Customers ask us for a machine that cleans the outside of upstairs windows, where nobody can reach safely.
We want a window cleaning robot that holds itself on the pane, moves over it and wipes it.

1. Volume: 60,000 a year. We mould plastics and assemble small appliances. A moulding may be clamped for second operations only once, and nobody on the line can shim or adjust a drive.
2. Size: at most 320 x 165 mm on the glass and 135 mm off it. Mass: at most 1.3 kg, without adapter and rope.
3. It works on vertical framed panes, dry or damp, in air of up to 40 °C.
4. The fabric wipes at 0.25 m/s or more, and reaches to within 12 mm of a straight frame. Corners may be finished by hand.
5. It runs from our 24 V, 5 A adapter, which has a 5.5 x 2.1 mm plug with an M8 x 0.75 locking ring. Rated draw: 80 W.
6. If the mains fails, it stays on the pane for at least 15 minutes and sounds an alarm.
7. The user ties a 5 mm safety rope to it. The tie point must stand a fall that pulls 600 N.
8. One hand carries it, takes it off the glass and switches it on and off. The grip must stand a pull of 40 N away from the glass.
9. It obeys an infrared remote control from either side of the pane.
10. The fabric comes off for washing without tools.
11. Spray and damp air from the pane must not blow onto the electronics.

## Design

**1. What holds it up.** I design for 1.05 kg. Adding up the pieces gives an estimate of 1.16 kg, or 11.4 N, which I use for loads. Suction needs no hold on the frame. A tracked carriage with a suction cup loses: its cloth wipes only as fast as it travels, so 0.25 m/s means hitting every frame at that speed. I choose two turning pads that share the suction. One stands while its drive swings the body round it, and the other wipes. Then they change places.

**2. Pad size and pressure.** Pads of 144 mm at 146 mm centres leave 2 mm between them and make the robot 290 mm long. Only an outer land, 61.5 to 66 mm from each axis, presses the cloth on the glass, so suction acts on all within it.
- At 3.45 kPa on two circles of about 128 mm, the hold is 88 N.
- One standing pad has 44 N. Carrying the weight alone asks a friction of 11.4 / 44 = 0.26. I assume 0.3 for damp microfibre, to be measured.
- The weight also turns the body about the standing pad: 11.4 N x 73 mm = 0.83 N m. The wiping disc therefore turns the way the weight would turn the body. Its drag, 0.3 x 44 N x 64 mm = 0.84 N m, then helps to lift the body. Upright, the weight has no arm, and the standing pad must hold that 0.84 N m, all its friction gives, and 11.4 N too. It slips, so a valve must lower the wiping pad's suction; none is in the model yet.

**3. One fan, in the middle.** A second fan motor of the same size adds 164 g, and 1.32 kg breaks the mass limit. One fan feeds both pads. The price is that a bad leak under one pad weakens both. The control therefore stops the discs and sounds the buzzer when the chamber's pressure sensor reads under 3.1 kPa. At the assumed friction, one standing pad carries the weight down to 11.4 / 0.3 / 44 x 3.45 = 3.0 kPa, and two carry it down to 1.5. The setting has to be proved by test on a leaking pad before release.
- The impeller is 66 mm across. At 20,000 rpm its rim runs at 69 m/s, and 1.2 x 69² = 5.7 kPa is the ideal pressure. I count on 60 % of it.
- The motor is a brushed 545 type giving 10 mN m. Full pressure may need about 2.1 A by estimate, slightly over its rated 2 A, so its heating has to be worked out. The driver limits the current to 2.6 A.
- Impeller and shroud are glass-filled nylon, welded together, with a brass bush for the press fit on the shaft.

**4. Disc drives that lie down.** The main board lies over one disc and the battery over the other. An upright motor, 38 mm long, would stand through them. I lay each motor beside the fan and turn the corner with a worm.
- Ratio: 57/2 x 75/11 = 194. Speed: 12,600 / 194 = 65 rpm.
- Torque: 12 mN m x 194 x 0.66 = 1.5 N m, with 0.66 as the estimated gear efficiency. A pad needs friction x 44 N x 64 mm, so this turns it up to a friction of 0.53. The current limit allows 2.1 N m.
- The output gear's teeth see 1.5 N m / 30 mm = 50 N. Over 8 mm of width at module 0.8 that is about 18 MPa, or 25 at the current limit, still to be checked against warm acetal's fatigue strength.
- The worm is brass, its wheel acetal. The wheel is pressed on a sintered bronze pinion that runs on a 3 mm steel pin. The worm's thrust of 13 N goes into a ball bearing on the shaft's free end.
- Each output shaft has two 688 bearings, 16.3 mm apart. With the whole weight at the glass, the lower one takes 11.4 x 33.5 / 16.3 = 23 N, plus most of the gear's push. It is rated for several hundred newtons.
- The worm does not lock. The drive bridges short a standing motor to brake it.

**5. Meshes that nobody adjusts.** Chassis and chamber lid hold opposite ends of the shafts and gear pins. The pins stand 79.5 mm apart, and moulding can shift that by 0.13 mm in each piece, against 0.04 mm of room at a pin. So one clamping of each moulding bores the bearing seats and mills the pin holes, together with the pegs or the hole and slot that locate the lid.

**6. Keeping air away from gears and boards.** Air passes the cloths and discs, goes round two walled gear rooms, rises through a 21 mm funnel into the fan, flows up past its motor and leaves by 15 slots in the turret. A rim on the fan hood stands up inside the turret, between the exhaust and the boards. The turret's web, open for the switch's leads, still lets exhaust down past it and needs a plug. Rubber lips under the chassis trail on the turning discs. A small notch in each gear room's wall draws cooling air over the drive motor. By estimate the motors then stay below 80 °C in a 40 °C room.

**7. Handle and rope.** The handle is a cantilever from the turret's top, with a rocker switch in its root. The turret comes up through the deck from below, so a pull presses its ears nearest the hand against the cover's bosses. The 40 N acts about 50 mm beyond the root screws: 2.0 N m. The root pivots on its end, 4.1 mm from the screws, and pulls each with 266 N; their hold in ABS must be calculated. The 3 mm floor under the root sees about 33 MPa by estimate, against 42 for ABS.

The rope's eye is a loop of 5 mm stainless steel wire, 7 mm wide inside, with a 9 mm head on each end. Taken as a ring, it bends with 600 N x 6 mm / π = 1,150 N mm, or about 93 MPa; the steel yields at about 200. An eye moulded in ABS, with a bar of 4.4 x 10 mm, would see about 40 MPa against 42, and if the eye breaks, the robot falls from an upstairs window.

The chassis is moulded round the wire's two legs. They lie level with its floor, so that a pull along the floor stretches it and does not bend it. A pull across it bends floor and legs, and remains to be calculated. The heads press on 88 mm² of ABS with 7 MPa, and the floor behind them, 25 x 2 mm, is stretched with 12. The mould has a gate on each side of the eye, beside a leg, so that the two flows meet between the legs, in a line along the pull. The anchorage has to be tested beyond 600 N.

**8. Pads that come off by hand.** An elastic hem holds each microfibre bonnet on a polypropylene ring. Four clips hold the ring on the disc. Eight pointed keys find gaps among 40 dogs, so the ring goes on at any angle.

**9. Supply, sensing and leads.**
- Bought: motors, bearings, pins, clips, switch, locking socket, connectors, screws, elastic cord, and a 14.8 V, 500 mAh battery pack.
- Without mains the discs stop, the buzzer sounds, and the fan holds 2.3 kPa, or 59 N. That asks a friction of 11.4 / 59 = 0.19.
- A gyro measures the swing, and a rise in motor current finds the frame. Frameless panes are therefore excluded.
- One infrared receiver looks out under the deck's window, the other through the floor and the pane.
- Leads run along the walls and round the fan housing. None crosses a turning joint.

**10. Making**
- Shell, turret, handle, lid and hood: moulded ABS, with walls of about 2 mm and drafted faces.
- Discs, worm cradles, motor plate and impeller: moulded glass-filled nylon, for stiffness.
- Output gears: moulded acetal. Worm wheels: moulded, then hobbed.
- Worms, bush and shafts: turned. Pinions: sintered.
- Rope's eye: headed and bent from stainless steel wire, and laid in the chassis's mould.
- Gaskets, tape and receiver lens: die cut.
- Cloth rings: moulded polypropylene. Window: moulded polycarbonate. Lip seals: pressed nitrile rubber. Cloths: cut, shaped and hemmed.

**11. Assembly**
1. Press lower bearings and gear pins into the chassis, and glue in the lens.
2. Drop in the shafts with their gears, then cradles, wheels and motors with their worms. Grease them.
3. Screw on the lid with its upper bearings and gasket.
4. Add the fan unit, boards and battery.
5. Build the top: cover, window, socket, lamp board, turret, handle and, last, the glued turret cap. Plug in its leads and fix it with eight screws from below.
6. Add lip seals, discs and pads.

For service, the pads pull off, one screw frees each disc, and eight screws free the top.

**12. Check against the brief**
- Volume: to be confirmed with cycle times.
- Second operations and line work: met; one clamping each for chassis, lid and worm wheels, and no shims.
- Size: met, 290 x 148 x 120 mm, with the rope's eye and handle.
- Mass: met by estimate, 1.05 to 1.16 kg.
- Vertical damp panes: missed with the body upright, until the valve is added; near level, to be tested; it rests on the assumed friction.
- 40 °C: to be tested; the temperatures are estimates.
- Wiping speed: met if the swing stays at or below 5 rpm. The land's inner edge then runs at 0.39 m/s, less 0.08 for the swing: 0.31 m/s.
- Distance to frame: met at both ends and on the side away from the rope, where the flat of the cloth ends 6 mm inside the pad's edge. Missed on the rope's side: the eye adds 4 mm and the rope round it 5 mm, which makes 15 mm. A knot can add to that, so the control turns an end of the robot to every frame it wipes along, where the cloth stops 6 mm short; to be tried with the rope tied on. At top and bottom this needs the valve first.
- Plug: met, 5.5 x 2.1 mm with M8 x 0.75. Rated draw: to be measured. It is 30 W for the fan and 48 W for the discs, 78 W, and the fan's estimated worst case brings it to 80 W, with no margin for logic and driver losses: the discs must draw less.
- Power cut: 0.5 Ah / 1.3 A = 23 minutes, about 20 expected, with the buzzer as alarm; to be tested.
- Rope, 600 N: to be tested first, on the steel eye and its anchorage, and passed before release.
- Handle, 40 N and one-handed use: to be tested.
- Remote from both sides: receivers provided; range to be tested.
- Fabric off without tools: met if a hand can free the clips; their force isn't worked out.
- Spray kept from the electronics: open until the web is plugged, then to be tested.

design.py (build123d, millimetres) builds the pieces and their assembly, and ends with product, the parts list, where each made piece names the folder of its shop programs. Its other words: bodies: what moves as one, the first standing still; joins: how the copies of a body hold; joints: a tree, each at 0 in the pose drawn; holds_by: the pair that keeps a setting, or hand, or load; couples: gears, screws, belts and cables; cables: drawn only; order: each copy with the way it comes from, and how far; show: about six seconds of the product at work; stands: false if it is held, hung or bolted down; mounted: what a wall, door or bench holds; yearly: how many are made in a year; spec: the ratings, loads, sizes and flows of such a product; drives: what moves each axis; tools: tool points with their payload. Part 1 of 2:

FILE: design.py
"""Twin-disc window cleaning robot, 24 V 80 W: one fan holds it on the glass, two cloth-covered discs walk and wipe."""

from functools import cache
from math import acos, asin, atan, atan2, cos, degrees, hypot, pi, radians, sin, sqrt, tan

from build123d import *


# ---- General
WALL, RIB, DRAFT = 2, 1.3, 0.7
PILOT, CLEAR, BOSS = 2.3, 3.3, 6  # for ISO 7049 ST2.9 tapping screws
CUT = Mode.SUBTRACT

# ---- Shell: sections are (distance from the line between the discs, height, corner radius)
DISC_X, SHELL_R = 73, 64
FLOOR_Z, SEAM_Z, DECK_Z = 22.5, 34, 70.5
COVER_OUT = [(0, DECK_Z), (19, DECK_Z, 200), (38, 67.3, 4), (39.8, 66, 1.5), (43.8, 67, 2), (53.2, 60.6, 3),
             (58.8, 47, 1), (63.3, 43.6, 1), (SHELL_R, SEAM_Z)]
COVER_IN = [(0, DECK_Z - WALL), (18.8, DECK_Z - WALL, 198), (37.2, 65.4, 2), (39.4, 64), (43.4, 64.8, 1), (51.5, 59.3, 1.5),
            (57.1, 45.7, 2), (61.3, 42.5, 0.6), (61.7, SEAM_Z + 2), (62.8, SEAM_Z + 2), (62.9, SEAM_Z)]
COLLAR_R, COLLAR_Z = 37.6, 74
WINDOW_X, WINDOW_R, WINDOW_T = -70.5, 26.5, 1.5
WINDOW_BITE_X, WINDOW_BITE_R = 11.5, 75
SOCKET_AT, SOCKET_WELL_D, SOCKET_Z = (80, -22), 14, 63
SOCKET_MOUTH = Location((0, 0, 69.4), (5.6, 1.8, 0))  # it leans with the crowned deck
SOCKET_D, SOCKET_FLAT, SOCKET_THREAD, SOCKET_DEPTH, SOCKET_NUT_T = 8, 3.4, 8, 8, 1.6
POST_R, POST_Z = 55.5, 40  # cover screws
# Steel eye for the safety rope, on the far side and level with the floor; each leg ends in a head
ROPE_Y, ROPE_Z, ROPE_D, ROPE_BAR, ROPE_HEAD_D, ROPE_HEAD_Y = 67.4, FLOOR_Z + WALL / 2, 7, 5, 9, (51, 53.5)

# ---- Turret and handle
TURRET_TOP_Z, TURRET_TOP_R, TURRET_FOOT_Z, TURRET_SLOPE = 115.5, 30.6, 68, 4.7
SLOTS, SLOT_PITCH, SLOT_Z, SLOT_TOP_W, SLOT_END_W = 15, 16, 91.5, 2.9, 1.5
CAP_R, CAP_T, CAP_SEAT_R = 17, 1.3, 14.6
WEB_X, WEB_W, WEB_R = 42.3, 8.6, 2.5
EAR_R, EAR_Z, EAR_W, EAR_ANGLES = 44.5, 59.6, 16, (28, 152, 208, 332)  # turret screws
EAR = [(32.9, 69), (32.9, 66.3), (39.6, EAR_Z), (EAR_R + 3.8, EAR_Z), (EAR_R + 3.8, EAR_Z + WALL), (41.1, EAR_Z + WALL), (33.7, 69)]
ROOT_X, ROOT_Z, HANDLE_W, HANDLE_WALL, HANDLE_DRAFT = 20.5, 101, 23, 1.8, 1.5
HANDLE = [(10, TURRET_TOP_Z - 0.3), (45, TURRET_TOP_Z - 0.3, 25), (86.5, 126.3, 75), (118, 105.2, 3.6), (115.5, 98.2, 3.2),
          (88, 103.5, 115), (47, 97, 48), (33.5, ROOT_Z, 10), (10, ROOT_Z)]
HANDLE_SCREW_AT = (83.5, 109.5)
HANDLE_PEGS = [(56, 108), (101, 107.7)]
ROOT_SCREW_AT, ROOT_HOLE, ROOT_SEAT_R, ROOT_FLOOR, ROOT_HEAD_Z = (24.6, 7.2), 6.6, 2, 3, ROOT_Z - 3.5
SWITCH_X, SWITCH_Z, SWITCH_TILT = 39, 114, 12
SWITCH_DEPTH, SWITCH_TAGS, SWITCH_TAG_Z = 10, (-5, 0), 14
LEAD_SLOT = (32.4, 39.9, -1.9, 1.9)  # for the switch's tags and plug, down the web

# ---- Pads
PAD_R, CLOTH_T, HEM_R = 72, 3, 57.5
CLOTH_OUT = [(0, 0), (PAD_R, 0, 6), (PAD_R, 14.4, 11), (63, 21.5, 6), (HEM_R, 21.5)]
CLOTH_IN = [(0, CLOTH_T), (PAD_R - CLOTH_T, CLOTH_T, 3), (PAD_R - CLOTH_T, 12.95, 8), (61.96, 18.5, 3), (HEM_R, 18.5, 2.9)]
ELASTIC_R, ELASTIC_D = 57.4, 1.8
RING_R, RING_TOP_Z, HEM_Z, RING_RIBS = 55, 19.5, 18.4, 20
CLIPS, CLIP_W, BARB, BARB_W, LEDGE_Z, LEDGE_SLOPE = 4, 12.4, 0.8, 5, 17, tan(radians(35))
BARB_Z = LEDGE_Z + BARB * LEDGE_SLOPE
LAND_R, RELIEF, SOLE_Z, FLANGE_R, PIMPLES, PIMPLE_R = 61.5, 1, CLOTH_T + 2.7, 50.5, 30, 63.5
DISC_TOP_Z, DISC_FLOOR_Z, DISC_CUP_R, DISC_WALL, SKIRT_R, SPOKES = 20, 8, 44.3, 1.6, 53, 10
DOGS, DOG_W, DOG_POINT = 40, 4.1, 3
LIP_R, LIP_T, LIP_PRESS = 51, 0.8, 0.4

# ---- Disc drive, about its own disc axis: worm 57:2, then spur gears 75:11, 194:1 in all
SPUR_M, PINION_TEETH, PINION_SHIFT, GEAR_TEETH = 0.8, 11, 0.4, 75
WORM_M, WORM_STARTS, WHEEL_TEETH, HELIX = 0.6, 2, 57, 12  # normal module; worm and wheel are right-handed
WORM_D, WHEEL_D = WORM_STARTS * WORM_M / sin(radians(HELIX)), WHEEL_TEETH * WORM_M / cos(radians(HELIX))
WORM_LEAD, WORM_LENGTH, WORM_NECK, WORM_NECK_D = pi * WORM_D * tan(radians(HELIX)), 11, 5, 4.1
WORM_TIP_R, WORM_ROOT_R, WORM_ROOT_W, WORM_BORE = WORM_D / 2 + WORM_M, WORM_D / 2 - 1.25 * WORM_M, 0.4, 2.48
SPUR_CENTRES = SPUR_M * ((PINION_TEETH + GEAR_TEETH) / 2 + PINION_SHIFT) + 0.08
CLUSTER_Y = -7.5
CLUSTER_X = -sqrt(SPUR_CENTRES**2 - CLUSTER_Y**2)
MOTOR_X = CLUSTER_X + (WHEEL_D + WORM_D) / 2 + 0.05
MOTOR_Y, MOTOR_Z, MOTOR_D, MOTOR_LENGTH, MOTOR_SHAFT_D, MOTOR_BOSS_D = 11, 39, 27.7, 38, 2.5, 10
CRADLE_Y, MOTOR_TAG = (34, 44), 10
GEAR_Z, GEAR_W, GEAR_HUB_Z = 16.4, 8, 30
GEAR_TURN = degrees(asin(-CLUSTER_Y / SPUR_CENTRES)) * (1 + PINION_TEETH / GEAR_TEETH)
PIN_D, PIN_Z, PIN_LENGTH, PIN_END_ROOM = 3, 12, 30, 1
PIN_HOLE_D, PIN_SOCKET_D = PIN_D - 0.04, PIN_D + 0.04  # in the chassis and in the lid
PINION_LENGTH, PINION_BORE, PINION_GRIP = 17, 3.06, 5
WHEEL_W, WHEEL_BACKLASH, WHEEL_WEB, WHEEL_HUB_R, WHEEL_BORE = 6, 0.1, 2.2, 7, 3.1
WHEEL_Z = MOTOR_Z - WHEEL_W / 2
PIN_SOCKET_Z, PIN_SOCKET_END = WHEEL_Z + WHEEL_WEB + 0.3, PIN_Z + PIN_LENGTH + PIN_END_ROOM
WORM_BEARING_D, WORM_BEARING_W, WORM_BEARING_Y = 7, 3.5, CLUSTER_Y - WORM_LENGTH / 2 - WORM_NECK  # bearing 692X
CLIP_D, CLIP_T, CLIP_GROOVE_D, MOTOR_SHAFT = 4.5, 0.5, 1.9, 34.5  # E-clip DIN 6799
WORM_CRADLE_Z, WORM_CRADLE_T, WORM_CRADLE_HOLES = 26.8, 2.2, [(-28.3, -19.5), (-34.3, 5.5)]
BEARING_BORE, BEARING_D, BEARING_W, LOW_BEARING_Z = 8, 16, 5, 14.7  # bearing 688, with rubber seals
SEAT_D = BEARING_D - 0.08  # cut after moulding, in one set-up with the gear pins' holes and the lid's pegs, hole and slot
SHAFT_Z, SHAFT_D, SHAFT_TAP, GEAR_FLATS, DISC_FLATS = 8, 10.5, 8.5, 8.2, 5.5

# ---- Suction chamber; the air from the pads goes round the two gear rooms
WELL_R, WELL_Z, SEAT_Z, LID_Z, PLENUM_R, PLENUM_Z, INLET_R = 41, 13.5, 30, 31, 39, 45, 10.5
DUCT, POCKET_W, POCKET_Y, GASKET_T, GASKET_W = (-65, 0, -40, 29), 29, 54.5, 1.5, 3.4
GEAR_ROOM_R, WHEEL_ROOM_R, WORM_ROOM_W, LIP_W = 31.6, 18.8, 7.8, 5.4
PORT_R, PORT_W, PORT_ARC, PORT_ANGLES = 37.3, 6, 28, (-110, -66, -22, 22, 66)
NEAR_PORT = [(-30.7, 14, 1.2), (-30.7, 26.2, 0.8), (-38, 13.8, 1.2)]
NOTCH_Y, NOTCH_Z = 51.6, 27.6  # motor leads, under the gasket
VENT_X, VENT_Y, VENT_W = (-5, 0, 5), ((16, 30), (36, 42)), 2.2  # cooling air comes in over each motor
BLEED_Y, BLEED_W, BLEED_Z = 22, 2, 27.5  # and leaves under the gasket
LID_SCREW_R, PEG_D, PEG_H, PEG_PLAY, PEG_SLOT = 47.5, 3, 2.4, 0.12, 1
TOP_BEARING_Z = LID_Z

# ---- Fan
IMPELLER_R, EYE_R, BLADES, SHROUD_Z, SHROUD_T, IMPELLER_Z = 33, 13, 9, 45.7, 1.4, 53.5
PLATE_R, PLATE_Z, FAN_MOTOR_Z, VANES, VANE_Z = 33.5, 55, 57.5, 9, 62.6
BUSH_D, BUSH_BORE, BUSH_GROOVE_D, BUSH_GROOVE_W = 5.5, 3.155, 4.7, 2
HOOD_R, HOOD_Z, HOOD_TOP_Z, NECK_R, NECK_Z, RIM_R, RIM_Z = 38, 46, 64.5, 22.2, 80, 31.7, 72.5
FAN_GASKET_R, POST_SEAT = (36.6, 40.2), 0.6
FAN_MOTOR_D, FAN_MOTOR_LENGTH, FAN_SHAFT_D, FAN_BOSS_D, FAN_HOLES, FAN_TAG = 35.8, 50, 3.175, 13, 25, 14

# ---- Boards and battery
BOARD_T = 1.6
MAIN_BOARD_Z, MAIN_BOARD_R = 40, 49
MAIN_OUTLINE = [(-60, -60), (-3.5, -60), (-3.5, -7.5, 1.5), (6.5, -7.5, 1.5), (6.5, 29, 1.5), (36, 29, 1.5), (36, 38, 1.5), (45, 38, 1.5),
                (45, MAIN_BOARD_R, 1.5), (-60, MAIN_BOARD_R)]
MAIN_HOLES, MAIN_REST = [(-35, -13), (-11, -34), (-1.5, 37.2)], (24, 30, 46)
LAMP_BOARD_AT, LAMP_BOARD, LAMP_HOLES = (-77, 0, 59.4), (24, 44), [(3, 17.5), (3, -17.5)]
LAMPS, LAMP_EYE, LAMP_PLUG_X = [(8, -8), (8, 0), (8, 8)], (1, 0), -5.7
SIDE_BOARD_AT, SIDE_BOARD, SIDE_HOLES = (-3, -53.5, 31), (42, 11), [(-16.5, 0), (16.5, 0)]
SIDE_EYE, SIDE_PLUG, LENS_D, LENS_T = (7, 0), (-3.5, 0), 10, 0.5
BATTERY, BATTERY_GAP, BATTERY_TURN, TAPE, TAPE_T = (29.5, 56, 29.5), 10.4, 12, (14, 40, 1), 0.6
NIPPLE_AT, NIPPLE_Z, SENSOR_AT, SENSOR_Z = (-19.5, 38.2), 39, (29.3, 33.8), 50  # the tube from the chamber to the pressure sensor
# JST series: pitch, height with the plug in, and the housing's reach past the pins at the ends, the front and the back
VH, XH, PH, ZH = (3.96, 16.5, 1.95, 3.7, 4.8), (2.5, 9.8, 2.5, 2.35, 3.4), (2, 8, 2, 1.7, 2.8), (1.5, 5.6, 1.5, 1.3, 2.2)
SUPPLY_WIRE_Z = 4.5  # the VH plug lies on its side
PLUGS = {  # on the main board: place, turn, series, poles
    "supply": ((30.5, 43.6), 90, VH, 2), "switch": ((-1.2, 45), 90, ZH, 2), "battery": ((17, 33.6), 0, XH, 3),
    "fan": ((2.3, 27), 90, XH, 2), "motor A": ((-20, -37), 0, PH, 2), "motor B": ((-7.5, 43.5), 90, PH, 2),
    "side": ((-9.5, -43.3), 0, PH, 3), "lamps": ((-33, 0), 90, PH, 6)}


def polar(r, angle, x=0):
    return x + r * cos(radians(angle)), r * sin(radians(angle))


def both_ends(points):
    return [*points, *[(-x, -y) for x, y in points]]


ENDS = [Location((-DISC_X, 0, 0), (0, 0, 180)), Location((DISC_X, 0, 0))]  # disc A, disc B
COVER_SCREWS = both_ends([*[polar(POST_R, a, DISC_X) for a in (-45, 0, 45)], (28, -POST_R)])
LID_SCREWS = both_ends([*[polar(LID_SCREW_R, a, DISC_X) for a in (-100, -36, 22, 80)], polar(46.5, 52), (40, -47)])
LID_PEGS = both_ends([polar(LID_SCREW_R, -62, DISC_X)])
PEG_SLOT_TURN = degrees(atan2(*LID_PEGS[0][::-1]))
HOOD_SCREWS = both_ends([polar(44.5, 80), polar(44.5, 135)])
PLATE_SCREWS = [polar(27.3, a) for a in (0, 120, 240)]
TURRET_SCREWS = [polar(EAR_R, a) for a in EAR_ANGLES]
MAIN_SCREWS = [(x - DISC_X, y) for x, y in MAIN_HOLES]
LAMP_SCREWS = [(x + LAMP_BOARD_AT[0], y) for x, y in LAMP_HOLES]
SIDE_SCREWS = [(x + SIDE_BOARD_AT[0], y + SIDE_BOARD_AT[1]) for x, y in SIDE_HOLES]
LENS_AT = SIDE_BOARD_AT[0] + SIDE_EYE[0], SIDE_BOARD_AT[1]
BATTERY_AT = Location((DISC_X, 0, 0), BATTERY_TURN) * Location((BATTERY_GAP + BATTERY[0] / 2, 0, 0))


# ---- Features that several pieces share
def outline(corners, plane=Plane.XY):
    """A closed sketch through (u, v) or (u, v, corner radius)."""
    with BuildSketch(plane) as sketch:
        with BuildLine():
            Polyline(*[c[:2] for c in corners], close=True)
        make_face()
        for u, v, radius in (c for c in corners if len(c) == 3):
            fillet(sketch.vertices().sort_by_distance((u, v, 0))[0], radius)
    return sketch.sketch


def turned(corners):
    """A section (r, z) revolved about z."""
    with BuildPart() as part:
        revolve(outline(corners, Plane.XZ), Axis.Z)
    return part.part


def oval(corners):
    """A section (r, z) run round both disc axes and along the straights between them."""
    with BuildPart() as part:
        for way in (1, -1):
            section = outline(corners, Plane((way * DISC_X, 0, 0), x_dir=(0, -way, 0), z_dir=(-way, 0, 0)))
            revolve(section, Axis((way * DISC_X, 0, 0), (0, 0, 1)), 180)
            extrude(section, 2 * DISC_X, dir=(-way, 0, 0))
    return part.part


def pin(d, z0, z1, draft=DRAFT):
    """A boss or core pin, d across at z0, that narrows toward z1."""
    return turned([(0, z0), (d / 2, z0), (d / 2 - abs(z1 - z0) * tan(radians(draft)), z1), (0, z1)])


def pilot(mouth, end):
    """A deep cored hole for a tapping screw."""
    return pin(PILOT + 0.1, mouth, end, 0.6)


def drafted(sketch, height, angle):
    """A flat sketch extruded along z (down, if height is negative), narrowing by angle."""
    base = Plane((0, 0, sketch.face().center().Z), z_dir=(0, 0, height))
    with BuildPart() as part:
        extrude(sketch, abs(height), dir=base.z_dir)
        if angle:
            draft(part.faces().sort_by(Axis.Z)[1:-1], base, angle)
    return part.part


def block(x0, x1, y0, y1, z0, z1, radius=0, draft=DRAFT):
    """A rib, pad or pocket, x0..x1 by y0..y1 at z0, that narrows toward z1."""
    with BuildSketch(Plane(((x0 + x1) / 2, (y0 + y1) / 2, z0))) as plan:
        RectangleRounded(x1 - x0, y1 - y0, radius) if radius else Rectangle(x1 - x0, y1 - y0)
    return drafted(plan.sketch, z1 - z0, draft)


def gear_outline(module, teeth, thinning, shift=0, helix=0):
    """Involute teeth of 20 degrees, the first on +x."""
    across, pressure = module / cos(radians(helix)), atan(tan(radians(20)) / cos(radians(helix)))
    pitch, thickness = across * teeth / 2, pi * across / 2 + 2 * shift * module * tan(pressure) - thinning
    base, tip, root = pitch * cos(pressure), pitch + (1 + shift) * module, pitch - (1.25 - shift) * module
    start = base if base > root + 0.1 else root

    def flank(r, side, middle):
        roll = acos(min(base / r, 1))
        half = thickness / (2 * pitch) + tan(pressure) - pressure - tan(roll) + roll
        return polar(r, middle + side * degrees(half))

    with BuildSketch() as sketch:
        with BuildLine():
            for middle in (k * 360 / teeth for k in range(teeth)):
                for side in (-1, 1):
                    ThreePointArc(*[flank(r, side, middle) for r in (start, (start + tip) / 2, tip)])
                    if start > root:
                        Line(flank(root, side, middle), flank(start, side, middle))
                Line(flank(tip, -1, middle), flank(tip, 1, middle))
                Line(flank(root, 1, middle), flank(root, -1, middle + 360 / teeth))
        make_face()
    return sketch.sketch


def flatted(d, across, z, square=False):
    """A round of d with two flats, or with four."""
    with BuildSketch(Plane.XY.offset(z)) as sketch:
        Circle(d / 2)
        Rectangle(across if square else 2 * d, across, mode=Mode.INTERSECT)
    return sketch.sketch


def vane(points, width, z):
    """A curved blade through three (r, angle)."""
    with BuildSketch(Plane.XY.offset(z)) as sketch:
        with BuildLine(mode=Mode.PRIVATE) as line:
            ThreePointArc(*[polar(*p) for p in points])
        SlotArc(line.edge(), width)
    return sketch.sketch


def gear_room_outline(grow):
    """The rooms of both drives in plan: output gear, worm wheel and motor."""
    with BuildSketch() as sketch:
        with Locations(*ENDS):
            Circle(GEAR_ROOM_R + grow)
            with Locations((CLUSTER_X, CLUSTER_Y)):
                Circle(WHEEL_ROOM_R + grow)
            with Locations((MOTOR_X, POCKET_Y / 2)):
                RectangleRounded(POCKET_W + 2 * grow, POCKET_Y + 2 * grow, 2 + grow)
    return sketch.sketch


def chamber_outline(grow):
    """The chamber in plan: the fan's plenum, and at each end a duct, a well and the motor's pocket."""
    x0, x1, y0, y1 = DUCT
    with BuildSketch() as sketch:
        Circle(PLENUM_R + grow + 1)
        with Locations(*ENDS):
            Circle(WELL_R + grow + 1)
            with Locations(((x0 + x1) / 2, (y0 + y1) / 2)):
                RectangleRounded(x1 - x0 + 2 * grow + 2, y1 - y0 + 2 * grow + 2, 7 + grow)
        add(gear_room_outline(grow + 1))
        offset(amount=-1)
    return sketch.sketch


def wheel_room(grow, z0, z1, draft=DRAFT):
    return Pos(CLUSTER_X, CLUSTER_Y) * pin(2 * (WHEEL_ROOM_R + grow), z0, z1, draft)


def gear_room(grow, z0, z1):
    """One drive's room as a drafted solid."""
    with BuildPart() as room:
        add([pin(2 * (GEAR_ROOM_R + grow), z0, z1), wheel_room(grow, z0, z1)])
        add(block(MOTOR_X - POCKET_W / 2 - grow, MOTOR_X + POCKET_W / 2 + grow, 0, POCKET_Y + grow, z0, z1, 2 + grow))
    return room.part


def air_room(grow, z0, z1):
    """The plenum and both ducts as a drafted solid."""
    x0, x1, y0, y1 = DUCT
    with BuildPart() as room:
        add(pin(2 * (PLENUM_R + grow), z0, z1))
        with Locations(*ENDS):
            add(block(x0 - grow, x1 + grow, y0 - grow, y1 + grow, z0, z1, 6 + grow))
    return room.part


def window_outline(grow, z):
    with BuildSketch(Plane.XY.offset(z)) as sketch:
        with Locations((WINDOW_X, 0)):
            Circle(WINDOW_R + grow)
        with Locations((WINDOW_BITE_X, 0)):
            Circle(WINDOW_BITE_R - grow, mode=CUT)
        fillet(sketch.vertices().filter_by(lambda v: abs(v.Y) > 1), 2.5 + grow)
    return sketch.sketch


@cache
def under_deck(depth):
    """All that lies more than depth under the crowned deck."""
    return oval([(0, 50), *[(r, z - depth, *rest) for r, z, *rest in COVER_OUT[:2]], (38, COVER_OUT[2][1] - depth), (38, 50)])


def turret_r(z, inset=0):
    return TURRET_TOP_R + (TURRET_TOP_Z - z) * tan(radians(TURRET_SLOPE)) - inset


# ---- Outer pieces
def turret_opening():
    with BuildPart() as opening:
        revolve(outline([(0, 60), (35.8, 60), (35.6, 70.8), (turret_r(72, -0.15), 72), (turret_r(75, -0.15), 75), (0, 75)], Plane.XZ),
                Axis.Z)
        add(block(30, WEB_X + 0.2, -WEB_W / 2 - 0.2, WEB_W / 2 + 0.2, TURRET_FOOT_Z - 1, COLLAR_Z + 1, WEB_R + 0.2))
    return opening.part


def make_cover():
    with BuildPart() as cover:
        add(oval([*COVER_OUT, (0, SEAM_Z)]))
        add(turned([(0, 62), (COLLAR_R + 0.3, 62), (COLLAR_R, COLLAR_Z, 3.2), (0, COLLAR_Z)]))
        with BuildPart() as blend:  # the collar runs on round the foot of the web
            add(block(25, WEB_X + 1.8, -WEB_W / 2 - 3.6, WEB_W / 2 + 3.6, 62, COLLAR_Z - 0.2, WEB_R + 2.5, 1.5))
            fillet(blend.faces().sort_by(Axis.Z)[-1].edges(), 3.2)
        add(oval([*COVER_IN, (0, SEAM_Z)]), mode=CUT)
        add(turret_opening(), mode=CUT)
        # Recess for the window, with openings for the lamps and the receiver
        add((extrude(window_outline(WALL, 60), 12, mode=Mode.PRIVATE) & under_deck(1)) - under_deck(WINDOW_T + 1.7))
        add(extrude(window_outline(0.2, 60), 12, mode=Mode.PRIVATE) - under_deck(WINDOW_T), mode=CUT)
        with Locations(LAMP_BOARD_AT[:2]):
            with Locations(*LAMPS):
                add(pin(4, 64, 71, 0), mode=CUT)
            with Locations(LAMP_EYE):
                add(pin(6, 64, 71, 0), mode=CUT)
        # Well for the power socket, with a bevelled mouth and room for the plug's locking ring; a flat keys the socket's M8 thread
        with Locations(SOCKET_AT):
            add(pin(SOCKET_WELL_D + 2 * WALL, 68, SOCKET_Z - WALL, 2))
            add(pin(SOCKET_WELL_D + 0.2, 71, SOCKET_Z, 3), mode=CUT)
            add(pin(SOCKET_D + 0.2, 60, 70, 0) & block(-5, SOCKET_FLAT + 0.1, -5, 5, 60, 70, draft=0), mode=CUT)
            with Locations(SOCKET_MOUTH):
                add(turned([(0, -0.7), (SOCKET_WELL_D / 2 - 0.2, -0.7), (SOCKET_WELL_D / 2 + 1.4, 0.9), (0, 0.9)]), mode=CUT)
        # Screw bosses and wall ribs
        inside = oval([(0, 30), (62.5, 30), (62.3, 43), (58, 46.3), (52.3, 60), (43, 65.8), (0, 65.8)])
        boss, rib = pin(5.8, POST_Z, 62, -0.55), block(-0.5, 0.5, -4.5, 4.5, 42, 58, draft=-0.55)
        add([inside & Pos(at) * boss for at in COVER_SCREWS] + [inside & Pos(x, y) * rib for x in (-12, 0, 12) for y in (-58.5, 58.5)])
        with Locations(*COVER_SCREWS):
            add(pilot(POST_Z, POST_Z + 9.5), mode=CUT)
        with Locations(*TURRET_SCREWS):
            add(pin(BOSS, 68.4, EAR_Z + WALL))
            add(pilot(EAR_Z + WALL, EAR_Z + 8.5), mode=CUT)
        with Locations(*LAMP_SCREWS):
            add(pin(BOSS, 67.4, LAMP_BOARD_AT[2] + BOARD_T))
            add(pin(PILOT, 58, 70, 0), mode=CUT)
    return cover.part


def make_window():
    with BuildPart() as window:
        extrude(window_outline(0, 60), 12)
        add(under_deck(0), mode=Mode.INTERSECT)
        add(under_deck(WINDOW_T), mode=CUT)
    return window.part


def turret_room(inset):
    """The inside of the turret and of its web, inset from their outer faces."""
    top, foot = TURRET_TOP_Z - inset, TURRET_FOOT_Z - 1
    with BuildPart() as room:
        add(turned([(0, foot), (turret_r(foot, inset), foot), (turret_r(top, inset), top), (0, top)]))
        add(block(25, WEB_X - inset, inset - WEB_W / 2, WEB_W / 2 - inset, foot, 98.6 - inset, 1))
    return room.part


def make_turret():
    with BuildPart() as turret:
        add(turned([(0, TURRET_FOOT_Z), (turret_r(TURRET_FOOT_Z), TURRET_FOOT_Z), (TURRET_TOP_R, TURRET_TOP_Z, 1.5), (0, TURRET_TOP_Z)]))
        add(block(25, WEB_X, -WEB_W / 2, WEB_W / 2, TURRET_FOOT_Z, ROOT_Z - 0.5, WEB_R))
        envelope = turret.part
        # Ears that are screwed under the deck
        ear = turned(EAR) & block(-55, -25, -EAR_W / 2, EAR_W / 2, EAR_Z - 1, 72)
        add([ear.rotate(Axis.Z, angle) for angle in EAR_ANGLES])
        with Locations(*TURRET_SCREWS):
            add(pin(CLEAR, EAR_Z, EAR_Z + WALL, 0), mode=CUT)
        add(turret_room(WALL), mode=CUT)
        # Pocket for the handle's root; its floor follows the draft and the rounded edges of both halves
        add(block(ROOT_X - WALL, 45, -HANDLE_W / 2 - WALL, HANDLE_W / 2 + WALL, TURRET_TOP_Z - 1, ROOT_Z - ROOT_FLOOR) & envelope)
        mouth, top = HANDLE_W / 2 + 0.3, TURRET_TOP_Z + 1
        foot = mouth - (top - ROOT_Z) * tan(radians(0.6))
        edge = ROOT_Z + foot * tan(radians(HANDLE_DRAFT))
        seat = outline([(0, ROOT_Z), (foot, edge, ROOT_SEAT_R), (mouth, top), (-mouth, top), (-foot, edge, ROOT_SEAT_R)], Plane.YZ)
        add(extrude(seat, 50, dir=(1, 0, 0), mode=Mode.PRIVATE) & block(ROOT_X - 0.3, 50, -20, 20, top, ROOT_Z - 1, draft=0.6), mode=CUT)
        # The web's top follows the handle, and carries it when a hand presses down
        underside = extrude(outline(HANDLE, Plane.XZ), WEB_W / 2 + 1, both=True, mode=Mode.PRIVATE)
        add(underside & block(34, 45, -WEB_W, WEB_W, 95, ROOT_Z, draft=0), mode=CUT)
        with Locations(*[(ROOT_SCREW_AT[0], side * ROOT_SCREW_AT[1]) for side in (1, -1)]):
            add(pin(BOSS + 0.4, ROOT_Z - 1, ROOT_HEAD_Z))
            add(pin(CLEAR, ROOT_HEAD_Z, ROOT_Z + 1, 0), mode=CUT)
        add(block(*LEAD_SLOT, 95, 103, 0.8, 0), mode=CUT)
        # Seat for the cap
        add(pin(2 * CAP_R + 2.4, TURRET_TOP_Z - 1, TURRET_TOP_Z - CAP_T - 1.5, 0))
        add(pin(2 * CAP_R + 0.3, TURRET_TOP_Z - CAP_T, TURRET_TOP_Z + 1, 0), mode=CUT)
        add(pin(2 * CAP_SEAT_R, TURRET_TOP_Z - 4, TURRET_TOP_Z, 0), mode=CUT)
        # Tapered vent slots, which notch the rim
        top = TURRET_TOP_Z + 1
        slot = extrude(outline([(-SLOT_END_W / 2, SLOT_Z, 0.6), (SLOT_END_W / 2, SLOT_Z, 0.6), (SLOT_TOP_W / 2, top),
                                (-SLOT_TOP_W / 2, top)], Plane.YZ.offset(26)), 10, dir=(1, 0, 0), mode=Mode.PRIVATE)
        slot -= turned([(0, 80), (turret_r(80, WALL), 80), (turret_r(top + 1, WALL), top + 1), (0, top + 1)])
        with PolarLocations(0, SLOTS, 180 - SLOT_PITCH * (SLOTS - 1) / 2, SLOT_PITCH * SLOTS):
            add(slot, mode=CUT)
    return turret.part


def make_turret_cap():
    seat, r = TURRET_TOP_Z - CAP_T, CAP_SEAT_R - 0.1
    with BuildPart() as cap:  # centred by a skirt
        revolve(outline([(0, TURRET_TOP_Z), (CAP_R, TURRET_TOP_Z, 0.4), (CAP_R, seat), (r, seat), (r, seat - 1.4), (r - 0.3, seat - 1.9),
                         (r - 1, seat - 1.9), (r - 1.05, seat), (0, seat)], Plane.XZ), Axis.Z)
    return cap.part


def handle_body(inset):
    """Half of the handle, lying on its seam face: x along it, y up it, z across."""
    with BuildPart() as body:
        with BuildSketch(mode=Mode.PRIVATE) as side:
            add(outline(HANDLE[::-1]))
            if inset:
                offset(amount=-inset)
        add(drafted(side.sketch, HANDLE_W / 2 - inset, HANDLE_DRAFT))
        if not inset:
            fillet(body.faces().sort_by(Axis.Z)[-1].edges().filter_by(lambda e: e.center().X > 11), 2.5)
        split(bisect_by=Plane((ROOT_X + inset, 0, 0), z_dir=(1, 0, -0.01)), keep=Keep.TOP)
    return body.part


def switch_opening():
    """Seat for a KCD11 rocker switch, 13.5 x 8.5 under a bezel of 15 x 10, and the way for its leads."""
    with BuildPart() as opening:
        add(block(SWITCH_X - 7.8, SWITCH_X + 7.8, SWITCH_Z - 0.06, 120, 0, 5.3))
        add(block(SWITCH_X - 6.85, SWITCH_X + 6.85, SWITCH_Z - 3, SWITCH_Z + 1, 0, 4.4))
        add(block(LEAD_SLOT[0], LEAD_SLOT[1] + 0.6, 96, 104, 0, LEAD_SLOT[3] + 0.4, draft=0))
    return opening.part


@cache
def handle_half():
    x, z = ROOT_SCREW_AT
    with BuildPart() as half:
        add(handle_body(0))
        add(handle_body(HANDLE_WALL), mode=CUT)
        add(block(SWITCH_X - 9.5, SWITCH_X + 9.5, SWITCH_Z - 1.6, SWITCH_Z + 0.3, HANDLE_W / 2 - 1.5, 0))
        add(switch_opening(), mode=CUT)
        # Boss for the screw that holds the root on the turret
        add(block(ROOT_X + 1, x + 2.9, ROOT_Z + 1, ROOT_Z + 8, HANDLE_W / 2 - 1.2, z - 2.8))
        add(block(ROOT_X + 1, x + 2.7, ROOT_Z + 6.2, ROOT_Z + 7.8, z - 2, 0))  # ribs spread its pull along the end wall
        add(block(x + 1.2, x + 2.8, ROOT_Z + 1, ROOT_Z + 7.4, z - 2, 0))
        with Locations(Location((x, 0, z), (-90, 0, 0))):
            add(pin(PILOT, ROOT_Z - 1, ROOT_Z + ROOT_HOLE, 0), mode=CUT)
    return half.part


def make_near_handle():
    with BuildPart() as handle:
        add(handle_half())
        with Locations(HANDLE_SCREW_AT):
            add(pin(8.6, HANDLE_W / 2 - 1, 0))
            add(pin(5.9, HANDLE_W / 2, WALL), mode=CUT)
            add(pin(CLEAR, 0, WALL, 0), mode=CUT)
        with Locations(*HANDLE_PEGS):
            add(pin(3.1, HANDLE_W / 2 - 1, 0))
            add(turned([(0, 0), (1.1, 0), (1.1, -2.6), (0.7, -3), (0, -3)]))
    return handle.part


def make_far_handle():
    with BuildPart() as handle:
        add(handle_half())
        with Locations(HANDLE_SCREW_AT, *HANDLE_PEGS):
            add(pin(6.1, HANDLE_W / 2 - 1, 0))
            add(pilot(0, 9), mode=CUT)
        mirror(about=Plane.XY, mode=Mode.REPLACE)
    return handle.part


def motor_can():
    return pin(MOTOR_D, 0, 60, 0).moved(Location((MOTOR_X, 0, MOTOR_Z), (-90, 0, 0)))


def rope_legs():
    """The eye's two straight legs, each with its head."""
    wire, head, (y0, y1) = ROPE_BAR / 2, ROPE_HEAD_D / 2, ROPE_HEAD_Y
    leg = turned([(0, y0), (head, y0), (head, y1), (wire, y1), (wire, ROPE_Y), (0, ROPE_Y)]).rotate(Axis.Z, -90)
    return [leg.moved(Location((side * (ROPE_D + ROPE_BAR) / 2, 0, ROPE_Z), (-90, 0, 0))) for side in (1, -1)]


def make_rope_eye():
    """Headed wire bent to a loop. The rope, which the user knots to it, is left out."""
    with BuildPart() as eye:
        with BuildSketch(Plane.XZ.offset(-ROPE_Y), mode=Mode.PRIVATE) as wire:
            with Locations(((ROPE_D + ROPE_BAR) / 2, ROPE_Z)):
                Circle(ROPE_BAR / 2)
        revolve(wire.sketch, Axis((0, ROPE_Y, 0), (0, 0, 1)), 180)
        add(rope_legs())
    return eye.part


def rope_block():
    """The block that holds the eye's legs, above and below the floor, with a pocket between them on each side of it."""
    x, wall = (ROPE_D + ROPE_BAR + ROPE_HEAD_D) / 2, ROPE_HEAD_D / 2 + WALL
    low, high, back = ROPE_Z - wall, ROPE_Z + wall, ROPE_HEAD_Y[0] - WALL
    with BuildPart() as part:
        body = extrude(outline([(back - 1, low), (SHELL_R + 0.2, low), (SHELL_R + 0.4, ROPE_Z), (SHELL_R + 0.2, SEAM_Z),
                                (SHELL_R - 1.1, SEAM_Z), (SHELL_R - 1.1, high), (back - 1, high)], Plane.YZ), 20, both=True,
                       mode=Mode.PRIVATE)
        add([body & block(-x - WALL, x + WALL, back, SHELL_R + 2, ROPE_Z, z) for z in (low - 1, SEAM_Z + 1)])
        add([block(-1.5, 1.5, ROPE_HEAD_Y[1] + WALL, 60, z, end) for z, end in ((low - 1, ROPE_Z - 0.5), (high + 1, ROPE_Z + 0.5))],
            mode=CUT)
    return part.part


def make_chassis():
    inner, well_floor = FLOOR_Z + WALL, WELL_Z + WALL
    with BuildPart() as chassis:
        add(oval([(0, FLOOR_Z), (SHELL_R - 0.6, FLOOR_Z, 1.5), (SHELL_R, SEAM_Z), (62.8, SEAM_Z), (62.7, SEAM_Z + 1.8),
                  (61.7, SEAM_Z + 1.8), (61.4, inner, 0.8), (0, inner)]))
        add(rope_block())
        add(rope_legs(), mode=CUT)
        # Suction chamber: a seat for the gasket, and a well under each output gear
        add(air_room(WALL + 0.2, inner, SEAT_Z))
        with Locations(*ENDS):
            add([pin(2 * (WELL_R + WALL + 0.2), inner, SEAT_Z), gear_room(WALL + 0.2, inner, SEAT_Z),
                 pin(2 * (WELL_R + WALL), FLOOR_Z, WELL_Z)])
        # A wall shuts each gear room off from the air, which goes round it
        well = pin(2 * WELL_R, SEAT_Z, well_floor)
        air = air_room(0, SEAT_Z, inner) + [end * well for end in ENDS]
        add(air - [end * gear_room(WALL + 0.2, WELL_Z + 1, SEAT_Z) for end in ENDS], mode=CUT)
        cradles = [block(MOTOR_X - 16, MOTOR_X + 16, y - 1, y + 1, WELL_Z + 1, SEAT_Z - 0.4) - motor_can() for y in CRADLE_Y]
        gears = (gear_room(0, SEAT_Z, well_floor) & (well + block(-60, 20, -40, 60, inner, SEAT_Z, draft=0))) - cradles
        with BuildSketch(Plane.XY.offset(WELL_Z), mode=Mode.PRIVATE) as ports:
            for angle in PORT_ANGLES:
                add(vane([(PORT_R, angle + k * PORT_ARC / 2) for k in (-1, 0, 1)], PORT_W, 0))
            add(outline(NEAR_PORT))
        with Locations(*ENDS):
            add([gears, extrude(ports.sketch, WALL, dir=(0, 0, 1), mode=Mode.PRIVATE)], mode=CUT)
            # Seat for the lower bearing
            top = LOW_BEARING_Z + BEARING_W
            add(pin(BEARING_D + 4.4, WELL_Z + 1, top))
            add(turned([(0, WELL_Z), (7, WELL_Z), (7, LOW_BEARING_Z), (SEAT_D / 2, LOW_BEARING_Z), (SEAT_D / 2, top - 0.4),
                        (BEARING_D / 2 + 0.4, top), (0, top)]), mode=CUT)
            # Boss for the cluster gear's pin
            with Locations((CLUSTER_X, CLUSTER_Y)):
                add(turned([(0, PIN_Z - 1.4), (3.5, PIN_Z - 1.4), (3.6, WELL_Z + 1), (3.5, GEAR_Z - 0.1), (0, GEAR_Z - 0.1)]))
                add(turned([(0, PIN_Z), (PIN_HOLE_D / 2, PIN_Z), (PIN_HOLE_D / 2, GEAR_Z - 0.4), (PIN_D / 2 + 0.3, GEAR_Z),
                            (0, GEAR_Z)]), mode=CUT)
            # Posts for the worm's cradle, and a peg that keeps the motor from turning
            with Locations(*WORM_CRADLE_HOLES):
                add(pin(BOSS, WELL_Z + 1, WORM_CRADLE_Z))
                add(pilot(WORM_CRADLE_Z, well_floor + 1), mode=CUT)
            add(block(MOTOR_X - 1.5, MOTOR_X + 1.5, CRADLE_Y[1] - 0.7, CRADLE_Y[1] + 0.7, inner - 1, inner + 2.3))
        # Notches that the motors' leads fill
        for x, y in ((DISC_X + MOTOR_X - POCKET_W / 2 - 1, NOTCH_Y), (-DISC_X - MOTOR_X - POCKET_W / 2 - 1, -NOTCH_Y)):
            add(block(x - 3, x + 3, y - 0.66, y + 0.66, SEAT_Z + 1, NOTCH_Z - 0.6), mode=CUT)
        # Through a notch in the wall beside each motor, the fan draws a little air over it
        x = MOTOR_X - POCKET_W / 2 - 1
        with Locations(*ENDS):
            add(block(x - 2, x + 2, BLEED_Y - BLEED_W / 2, BLEED_Y + BLEED_W / 2, BLEED_Z, SEAT_Z + 1, draft=-DRAFT), mode=CUT)
        # Bosses, posts, the pegs that locate the lid, and a seat for the receiver's lens
        with Locations(*LID_SCREWS, *SIDE_SCREWS):
            add(pin(BOSS, inner - 1, LID_Z))
            add(turned([(0, inner - 0.4), (PILOT / 2, inner - 0.4), (PILOT / 2, LID_Z - 0.4), (PILOT / 2 + 0.4, LID_Z), (0, LID_Z)]),
                mode=CUT)
        with Locations(*LID_PEGS):
            add(turned([(0, inner - 1), (2.1, inner - 1), (2, LID_Z), (PEG_D / 2, LID_Z), (PEG_D / 2, LID_Z + PEG_H),
                        (PEG_D / 2 - 0.6, LID_Z + 3.6), (0, LID_Z + 3.6)]))
        with Locations(*COVER_SCREWS):
            add(pin(9.6, inner - 1, POST_Z))
            add(pin(6.5, FLOOR_Z, POST_Z - WALL), mode=CUT)
            add(pin(CLEAR, POST_Z - WALL, POST_Z, 0), mode=CUT)
        with Locations(LENS_AT):
            add([pin(LENS_D - 3, FLOOR_Z, inner, 0), pin(LENS_D + 0.4, inner - LENS_T, inner, 0)], mode=CUT)
    return chassis.part


def make_receiver_lens():
    return pin(LENS_D, 0, LENS_T, 0)


def make_cloth():
    with BuildPart() as cloth:  # a sewn bonnet of terry, drawn smooth and without its gathers
        revolve(outline([*CLOTH_OUT, *CLOTH_IN[::-1]], Plane.XZ), Axis.Z)
    return cloth.part


def make_hem_elastic():
    with BuildPart() as elastic:  # sewn under the hem, which it gathers behind the ring's ribs
        Torus(ELASTIC_R, ELASTIC_D / 2)
    return elastic.part


# ---- Discs
def dog(section, root, point):
    """A pointed tooth on +x, cut from a ring of that section (r, z)."""
    half, shoulder = DOG_W / 2, point + (DOG_POINT if root > point else -DOG_POINT)
    side = outline([(-half, root), (half, root), (half - 0.1, shoulder), (0.25, point), (-0.25, point), (0.1 - half, shoulder)], Plane.YZ)
    return extrude(side, PAD_R, dir=(1, 0, 0), mode=Mode.PRIVATE) & turned(section)


def clip_window():
    """The opening in a clip, under its barb, and the notch in the rim before it."""
    return Location((SKIRT_R + 0.5, 0, 0), (0, 90, 0)) * block(-BARB_Z, -SOLE_Z, -BARB_W / 2, BARB_W / 2, 0, 40, draft=-0.6)


def make_cloth_ring():
    edge, relief, ledge = PAD_R - CLOTH_T, CLOTH_T + RELIEF, RING_R - 0.2
    with BuildPart() as ring:
        # Only the outer land presses the cloth on the glass, so that suction acts on all within it; the disc stands on the flange
        revolve(outline([(edge, CLOTH_T, 2.99), (edge, CLOTH_T + 5.2), (edge - 1.7, CLOTH_T + 5.2), (edge - 1.8, SOLE_Z, 1.2),
                         (RING_R + 1.8, SOLE_Z, 0.5), (RING_R + 1.4, RING_TOP_Z), (RING_R + 0.15, RING_TOP_Z), (RING_R, SOLE_Z),
                         (FLANGE_R, SOLE_Z), (FLANGE_R, relief), (LAND_R - RELIEF, relief), (LAND_R, CLOTH_T)], Plane.XZ), Axis.Z)
        # Ribs that carry the cloth's hem, and pimples that take the cloth round
        rib = turned([(RING_R + 1, SOLE_Z - 0.5), (edge - 1, SOLE_Z - 0.5), (edge - 0.05, CLOTH_T + 5), (edge - 0.15, 12.9, 7),
                      (61.9, HEM_Z, 2), (RING_R + 1, HEM_Z)])
        rib &= block(RING_R, PAD_R, -0.8, 0.8, CLOTH_T, RING_TOP_Z)
        with PolarLocations(0, RING_RIBS, 180 / RING_RIBS):
            add(rib)
        with PolarLocations(PIMPLE_R, PIMPLES):
            add(pin(1.6, CLOTH_T, CLOTH_T - 0.8, 25))
        # Clips: loops with a barb, which rides on the disc's sloping ledge and so draws the flange up to the disc
        barb = turned([(ledge + 0.6, BARB_Z), (ledge - BARB, BARB_Z), (ledge - BARB, BARB_Z + 0.25), (RING_R + 0.15, RING_TOP_Z),
                       (ledge + 0.6, RING_TOP_Z)])
        barb &= block(50, 60, -BARB_W / 2, BARB_W / 2, LEDGE_Z, RING_TOP_Z + 1, draft=0)
        with PolarLocations(0, CLIPS):
            add(barb)
            add(clip_window(), mode=CUT)
            for y in (-CLIP_W / 2 - 0.7, CLIP_W / 2 + 0.7):
                add(block(52, 58, y - 0.9, y + 0.9, RING_TOP_Z + 1, SOLE_Z + 0.8), mode=CUT)
        # Pointed keys, which find a gap between the disc's dogs however the ring is offered
        top = LEDGE_Z - DISC_WALL - 0.4
        key = dog([(SKIRT_R + 0.3, SOLE_Z - 1), (RING_R + 0.6, SOLE_Z - 1), (RING_R + 0.6, top), (SKIRT_R + 0.45, top)], SOLE_Z - 1, top)
        for side in (1, -1):
            with PolarLocations(0, CLIPS, side * 2 * 360 / DOGS):
                add(key)
    return ring.part


def make_drive_disc():
    rim, low, under, floor = RING_R - 0.2, CLOTH_T + 1, DISC_TOP_Z - DISC_WALL, DISC_FLOOR_Z + DISC_WALL
    with BuildPart() as disc:
        revolve(outline([(0, DISC_FLOOR_Z), (DISC_CUP_R + DISC_WALL - 0.2, DISC_FLOOR_Z, 1.5), (DISC_CUP_R + DISC_WALL, under),
                         (SKIRT_R - DISC_WALL - 0.1, under), (SKIRT_R - DISC_WALL + 0.1, SOLE_Z), (SKIRT_R - 0.05, SOLE_Z),
                         (SKIRT_R + 0.1, LEDGE_Z - DISC_WALL), (rim - 0.03, LEDGE_Z - DISC_WALL), (rim, LEDGE_Z),
                         (rim - 1.4, LEDGE_Z + 1.4 * LEDGE_SLOPE), (rim - 1.5, DISC_TOP_Z), (DISC_CUP_R, DISC_TOP_Z),
                         (DISC_CUP_R - 0.2, floor, 0.5), (0, floor)], Plane.XZ), Axis.Z)
        add(turned([(0, low), (6.1, low), (6.3, DISC_FLOOR_Z + 1), (6.1, LOW_BEARING_Z - 0.4), (0, LOW_BEARING_Z - 0.4)]))
        # Spokes, with air passages between them
        with PolarLocations(0, SPOKES):
            add(block(5, SKIRT_R - 1, -0.8, 0.8, DISC_FLOOR_Z + 1, SOLE_Z + 0.5))
            add(block(DISC_CUP_R + 1, SKIRT_R - 1, -0.95, 0.95, under + 1, DISC_FLOOR_Z + 1))
        with PolarLocations(0, SPOKES, 180 / SPOKES):
            add(extrude(outline([(17, -2.6, 1.5), (39, -9.4, 3), (39, 9.4, 3), (17, 2.6, 1.5)], Plane.XY.offset(DISC_FLOOR_Z)), WALL,
                        dir=(0, 0, 1), mode=Mode.PRIVATE), mode=CUT)
        # Pointed dogs under the ledge drive the ring
        point, root = SOLE_Z + 0.3, LEDGE_Z - 1
        with PolarLocations(0, DOGS, 180 / DOGS):
            add(dog([(SKIRT_R - 0.5, point), (rim - 0.25, point), (rim - 0.1, root), (SKIRT_R - 0.5, root)], root, point))
        # Hub on the shaft's flats, held by an M3 screw
        extrude(flatted(BEARING_BORE + 0.1, DISC_FLATS + 0.1, SHAFT_Z), 8, mode=CUT)
        add(pin(3.4, low, SHAFT_Z, 0), mode=CUT)
        add(pin(6.6, low, SHAFT_Z - 1.5), mode=CUT)
    return disc.part


def flat_ring(inner, outer, thickness):
    with BuildPart() as ring:
        with BuildSketch():
            Circle(outer)
            Circle(inner, mode=CUT)
        extrude(amount=thickness)
    return ring.part


def make_lip_seal():
    """It is glued under the chassis, round the well; its lip trails on the disc, and the outside air presses it down."""
    r, tip = WELL_R + WALL + 0.1, DISC_TOP_Z - LIP_PRESS
    return turned([(r, FLOOR_Z), (r + 3.6, FLOOR_Z), (LIP_R + 0.4, tip + LIP_T), (LIP_R, tip), (r + 2.9, FLOOR_Z - 0.7),
                   (r + 2, FLOOR_Z - 1.3), (r, FLOOR_Z - 1.3)])


# ---- Disc drives
def make_output_shaft():
    r, low, top = BEARING_BORE / 2, LOW_BEARING_Z + BEARING_W, TOP_BEARING_Z + BEARING_W
    with BuildPart() as shaft:
        revolve(outline([(0, SHAFT_Z), (r - 0.5, SHAFT_Z), (r, SHAFT_Z + 0.5), (r, low), (SHAFT_D / 2 - 0.3, low), (SHAFT_D / 2, low + 0.3),
                         (SHAFT_D / 2, TOP_BEARING_Z), (r, TOP_BEARING_Z), (r, top - 0.5), (r - 0.5, top), (0, top)], Plane.XZ), Axis.Z)
        for across, z, flats in ((DISC_FLATS, LOW_BEARING_Z - 0.2, 2), (GEAR_FLATS, GEAR_HUB_Z, 4)):
            with PolarLocations(0, flats):
                add(block(-8, 8, across / 2, 8, 0, z, draft=0), mode=CUT)
        tap = SHAFT_Z + SHAFT_TAP
        add(turned([(0, SHAFT_Z), (1.5, SHAFT_Z), (1.5, tap), (1.25, tap), (1.25, tap + 1.5), (0, tap + 2.25)]), mode=CUT)  # M3
    return shaft.part


def make_output_gear():
    top, hub = GEAR_Z + GEAR_W, LOW_BEARING_Z + BEARING_W + 0.3
    rim = SPUR_M * (GEAR_TEETH / 2 - 1.25) - 2.2
    with BuildPart() as gear:
        extrude(gear_outline(SPUR_M, GEAR_TEETH, 0.08).moved(Location((0, 0, GEAR_Z))), GEAR_W, dir=(0, 0, 1))
        add(pin(2 * rim, GEAR_Z, top - WALL), mode=CUT)
        add(turned([(0, hub), (7.3, hub), (7.4, top - 1), (7.3, GEAR_HUB_Z), (0, GEAR_HUB_Z)]))
        # Feet that stand on the bearing's inner ring only
        add(pin(10.5, hub, hub - 0.3, 0) & block(-2.5, 2.5, -6, 6, hub, hub - 1, draft=0))
        with PolarLocations(0, 6):
            add(block(6.5, rim + 0.5, -RIB / 2, RIB / 2, top - 1, hub + 0.3))
        with PolarLocations(17.5, 6, 30):
            add(pin(10, GEAR_Z, top, 0), mode=CUT)
        # A square bore, tight over its middle 3 and drafted to both ends
        low, high = (flatted(SHAFT_D - 0.06, GEAR_FLATS - 0.06, (hub + GEAR_HUB_Z) / 2 + z, square=True) for z in (-1.5, 1.5))
        add([drafted(low, -4, -0.55), drafted(low, 3, 0), drafted(high, 4, -0.55)], mode=CUT)
    return gear.part

def make_pinion():
    """Sintered bronze, sized and filled with oil: it is its own bearing on the pin, at 440 rpm and 1.5 MPa."""
    with BuildPart() as pinion:
        extrude(gear_outline(SPUR_M, PINION_TEETH, 0, PINION_SHIFT).moved(Location((0, 0, GEAR_Z))), PINION_LENGTH, dir=(0, 0, 1))
        add(pin(PINION_BORE, GEAR_Z, GEAR_Z + PINION_LENGTH, 0), mode=CUT)
    return pinion.part


def wheel_blank():
    """The worm wheel before its teeth are cut: its hub is pressed over the pinion's teeth."""
    tip, rim, web, seat = WHEEL_D / 2 + WORM_M, WHEEL_D / 2 - 2.6, WHEEL_Z + WHEEL_WEB, GEAR_Z + PINION_LENGTH
    mouth, top = seat - PINION_GRIP, WHEEL_Z + WHEEL_W
    with BuildPart() as blank:
        revolve(outline([(WHEEL_BORE / 2, mouth), (WHEEL_HUB_R, mouth), (WHEEL_HUB_R + 0.1, WHEEL_Z, 0.5), (tip, WHEEL_Z), (tip, top),
                         (rim, top), (rim - 0.1, web, 0.5), (5.2, web), (5.1, seat + WALL), (3.3, seat + WALL), (3.2, web),
                         (WHEEL_BORE / 2, web)], Plane.XZ), Axis.Z)
        extrude(gear_outline(SPUR_M, PINION_TEETH, 0.06, PINION_SHIFT).moved(Location((0, 0, mouth))), PINION_GRIP, dir=(0, 0, 1), mode=CUT)
    return blank.part


def make_cluster_gear():
    """The helical worm wheel; a tooth crosses +x at the worm's height."""
    twist = degrees(2 * WHEEL_W * tan(radians(HELIX)) / WHEEL_D)
    section = gear_outline(WORM_M, WHEEL_TEETH, WHEEL_BACKLASH, helix=HELIX).moved(Location((0, 0, WHEEL_Z), -twist / 2))
    root = WHEEL_D - 2.5 * WORM_M
    with BuildPart() as gear:
        add(Solid.extrude_linear_with_rotation(section.face(), (0, 0, WHEEL_Z), (0, 0, WHEEL_W), twist))
        add(pin(root - 1, WHEEL_Z, WHEEL_Z + WHEEL_W, 0), mode=CUT)
        add(wheel_blank() & pin(root - 0.6, GEAR_Z, PLENUM_Z, 0))
    return gear.part


def make_worm():
    """Right hand; a groove crosses +x at the middle of its thread. The neck bears on the bearing's inner ring."""
    out = WORM_TIP_R + 0.1
    half = WORM_ROOT_W / 2 + (out - WORM_ROOT_R) * tan(radians(20))
    section = outline([(WORM_ROOT_R, -WORM_ROOT_W / 2), (out, -half), (out, half), (WORM_ROOT_R, WORM_ROOT_W / 2)], Plane.XZ)
    groove = Solid.sweep(section.face(), Wire([Edge.make_helix(WORM_LEAD, WORM_LEAD, WORM_D / 2)]), is_frenet=True)
    end = WORM_LENGTH / 2
    with BuildPart() as worm:
        revolve(outline([(0, -end), (WORM_TIP_R, -end), (WORM_TIP_R, end - 0.5), (WORM_TIP_R - 0.5, end), (WORM_NECK_D / 2, end),
                         (WORM_NECK_D / 2, end + WORM_NECK), (0, end + WORM_NECK)], Plane.XZ).rotate(Axis.Z, 100), Axis.Z)
        for start in range(WORM_STARTS):
            for turn in range(-2, 2):
                add(groove.moved(Location((0, 0, turn * WORM_LEAD), start * 360 / WORM_STARTS)), mode=CUT)
        add(pin(WORM_BORE, -end, end + WORM_NECK, 0), mode=CUT)
    return worm.part


def make_worm_cradle():
    """It reaches over the output gear, and holds the worm's bearing and the motor's boss up in their seats in the lid."""
    (x0, y0), (x1, y1) = WORM_CRADLE_HOLES
    side, spine, top = MOTOR_X + 3.3, MOTOR_X - 6.5, WORM_CRADLE_Z + WORM_CRADLE_T
    with BuildPart() as cradle:
        with BuildSketch(Plane.XY.offset(WORM_CRADLE_Z)):
            add(outline([(x0, y0 - 1.9), (side, y0 - 1.9, 0.5), (side, MOTOR_Y - 0.3, 0.5), (spine, MOTOR_Y - 0.3),
                         (x1, y1 + 2.6), (x1, y1 - 2.6), (spine, y1 - 5, 3), (spine, y0 + 5, 3), (x0, y0 + 2.6)]))
            with Locations(*WORM_CRADLE_HOLES):
                Circle(3.4)
                Circle(CLEAR / 2, mode=CUT)
        extrude(amount=WORM_CRADLE_T)
        for y, width, d in ((WORM_BEARING_Y - WORM_BEARING_W / 2, 2.4, WORM_BEARING_D), (MOTOR_Y - 1.2, 1.6, MOTOR_BOSS_D)):
            add(block(MOTOR_X - 2.8, MOTOR_X + 2.8, y - width / 2, y + width / 2, top, MOTOR_Z - d / 2))
    return cradle.part


def hump(grow):
    """The room over one drive motor, grown by a wall."""
    r, y0, y1 = MOTOR_D / 2 + 0.4 + grow, MOTOR_Y - 0.5 - grow, MOTOR_Y + MOTOR_LENGTH + 0.5 + grow
    with BuildPart() as part:
        extrude(outline([(MOTOR_X - r - 0.2, LID_Z), (MOTOR_X + r + 0.2, LID_Z), (MOTOR_X + r - 0.2, MOTOR_Z + r, r - 0.3),
                         (MOTOR_X - r + 0.2, MOTOR_Z + r, r - 0.3)], Plane.XZ), 70, dir=(0, 1, 0))
        add(block(-60, 20, y0, y1, LID_Z, 60), mode=Mode.INTERSECT)
    return part.part


@cache
def gear_housing(grow):
    """What rises from the lid's plate over one drive: rooms for the wheel, the worm and the motor."""
    top, side = PLENUM_Z - WALL + grow, MOTOR_X + WORM_ROOM_W / 2 + grow
    with BuildPart() as room:
        add([wheel_room(grow, LID_Z, top), hump(grow)])
        add(block(MOTOR_X - WORM_ROOM_W / 2 - grow, side, MOTOR_Y - MOTOR_SHAFT - 1 - grow, 0, LID_Z, top, 0.5 + grow))
        add(block(MOTOR_X - 12, side, CLUSTER_Y, MOTOR_Y - 2.5 + grow, LID_Z, top))
        add(block(MOTOR_X - 14, MOTOR_X - 11.5, 0, MOTOR_Y + 2, LID_Z, top))
        add(block(MOTOR_X - 12.6 - grow, MOTOR_X + 12.6 + grow, 40, POCKET_Y - 0.4 + grow, LID_Z, top + 1.2, 1 + grow))
    return room.part


def plenum(grow):
    return pin(2 * (PLENUM_R - 0.4 + grow), LID_Z, PLENUM_Z - WALL + grow)


def fork(d, y0, y1):
    """A seat of d on the worm's axis, open downward."""
    r, mouth = d / 2, d / 2 + 0.1
    with BuildPart() as seat:
        with BuildSketch(Plane.XZ.offset(-y0)):
            with BuildLine():
                Polyline((MOTOR_X - r, MOTOR_Z), (MOTOR_X - mouth, LID_Z), (MOTOR_X + mouth, LID_Z), (MOTOR_X + r, MOTOR_Z))
                ThreePointArc((MOTOR_X + r, MOTOR_Z), (MOTOR_X, MOTOR_Z + r), (MOTOR_X - r, MOTOR_Z))
            make_face()
        extrude(amount=y1 - y0, dir=(0, 1, 0))
    return seat.part
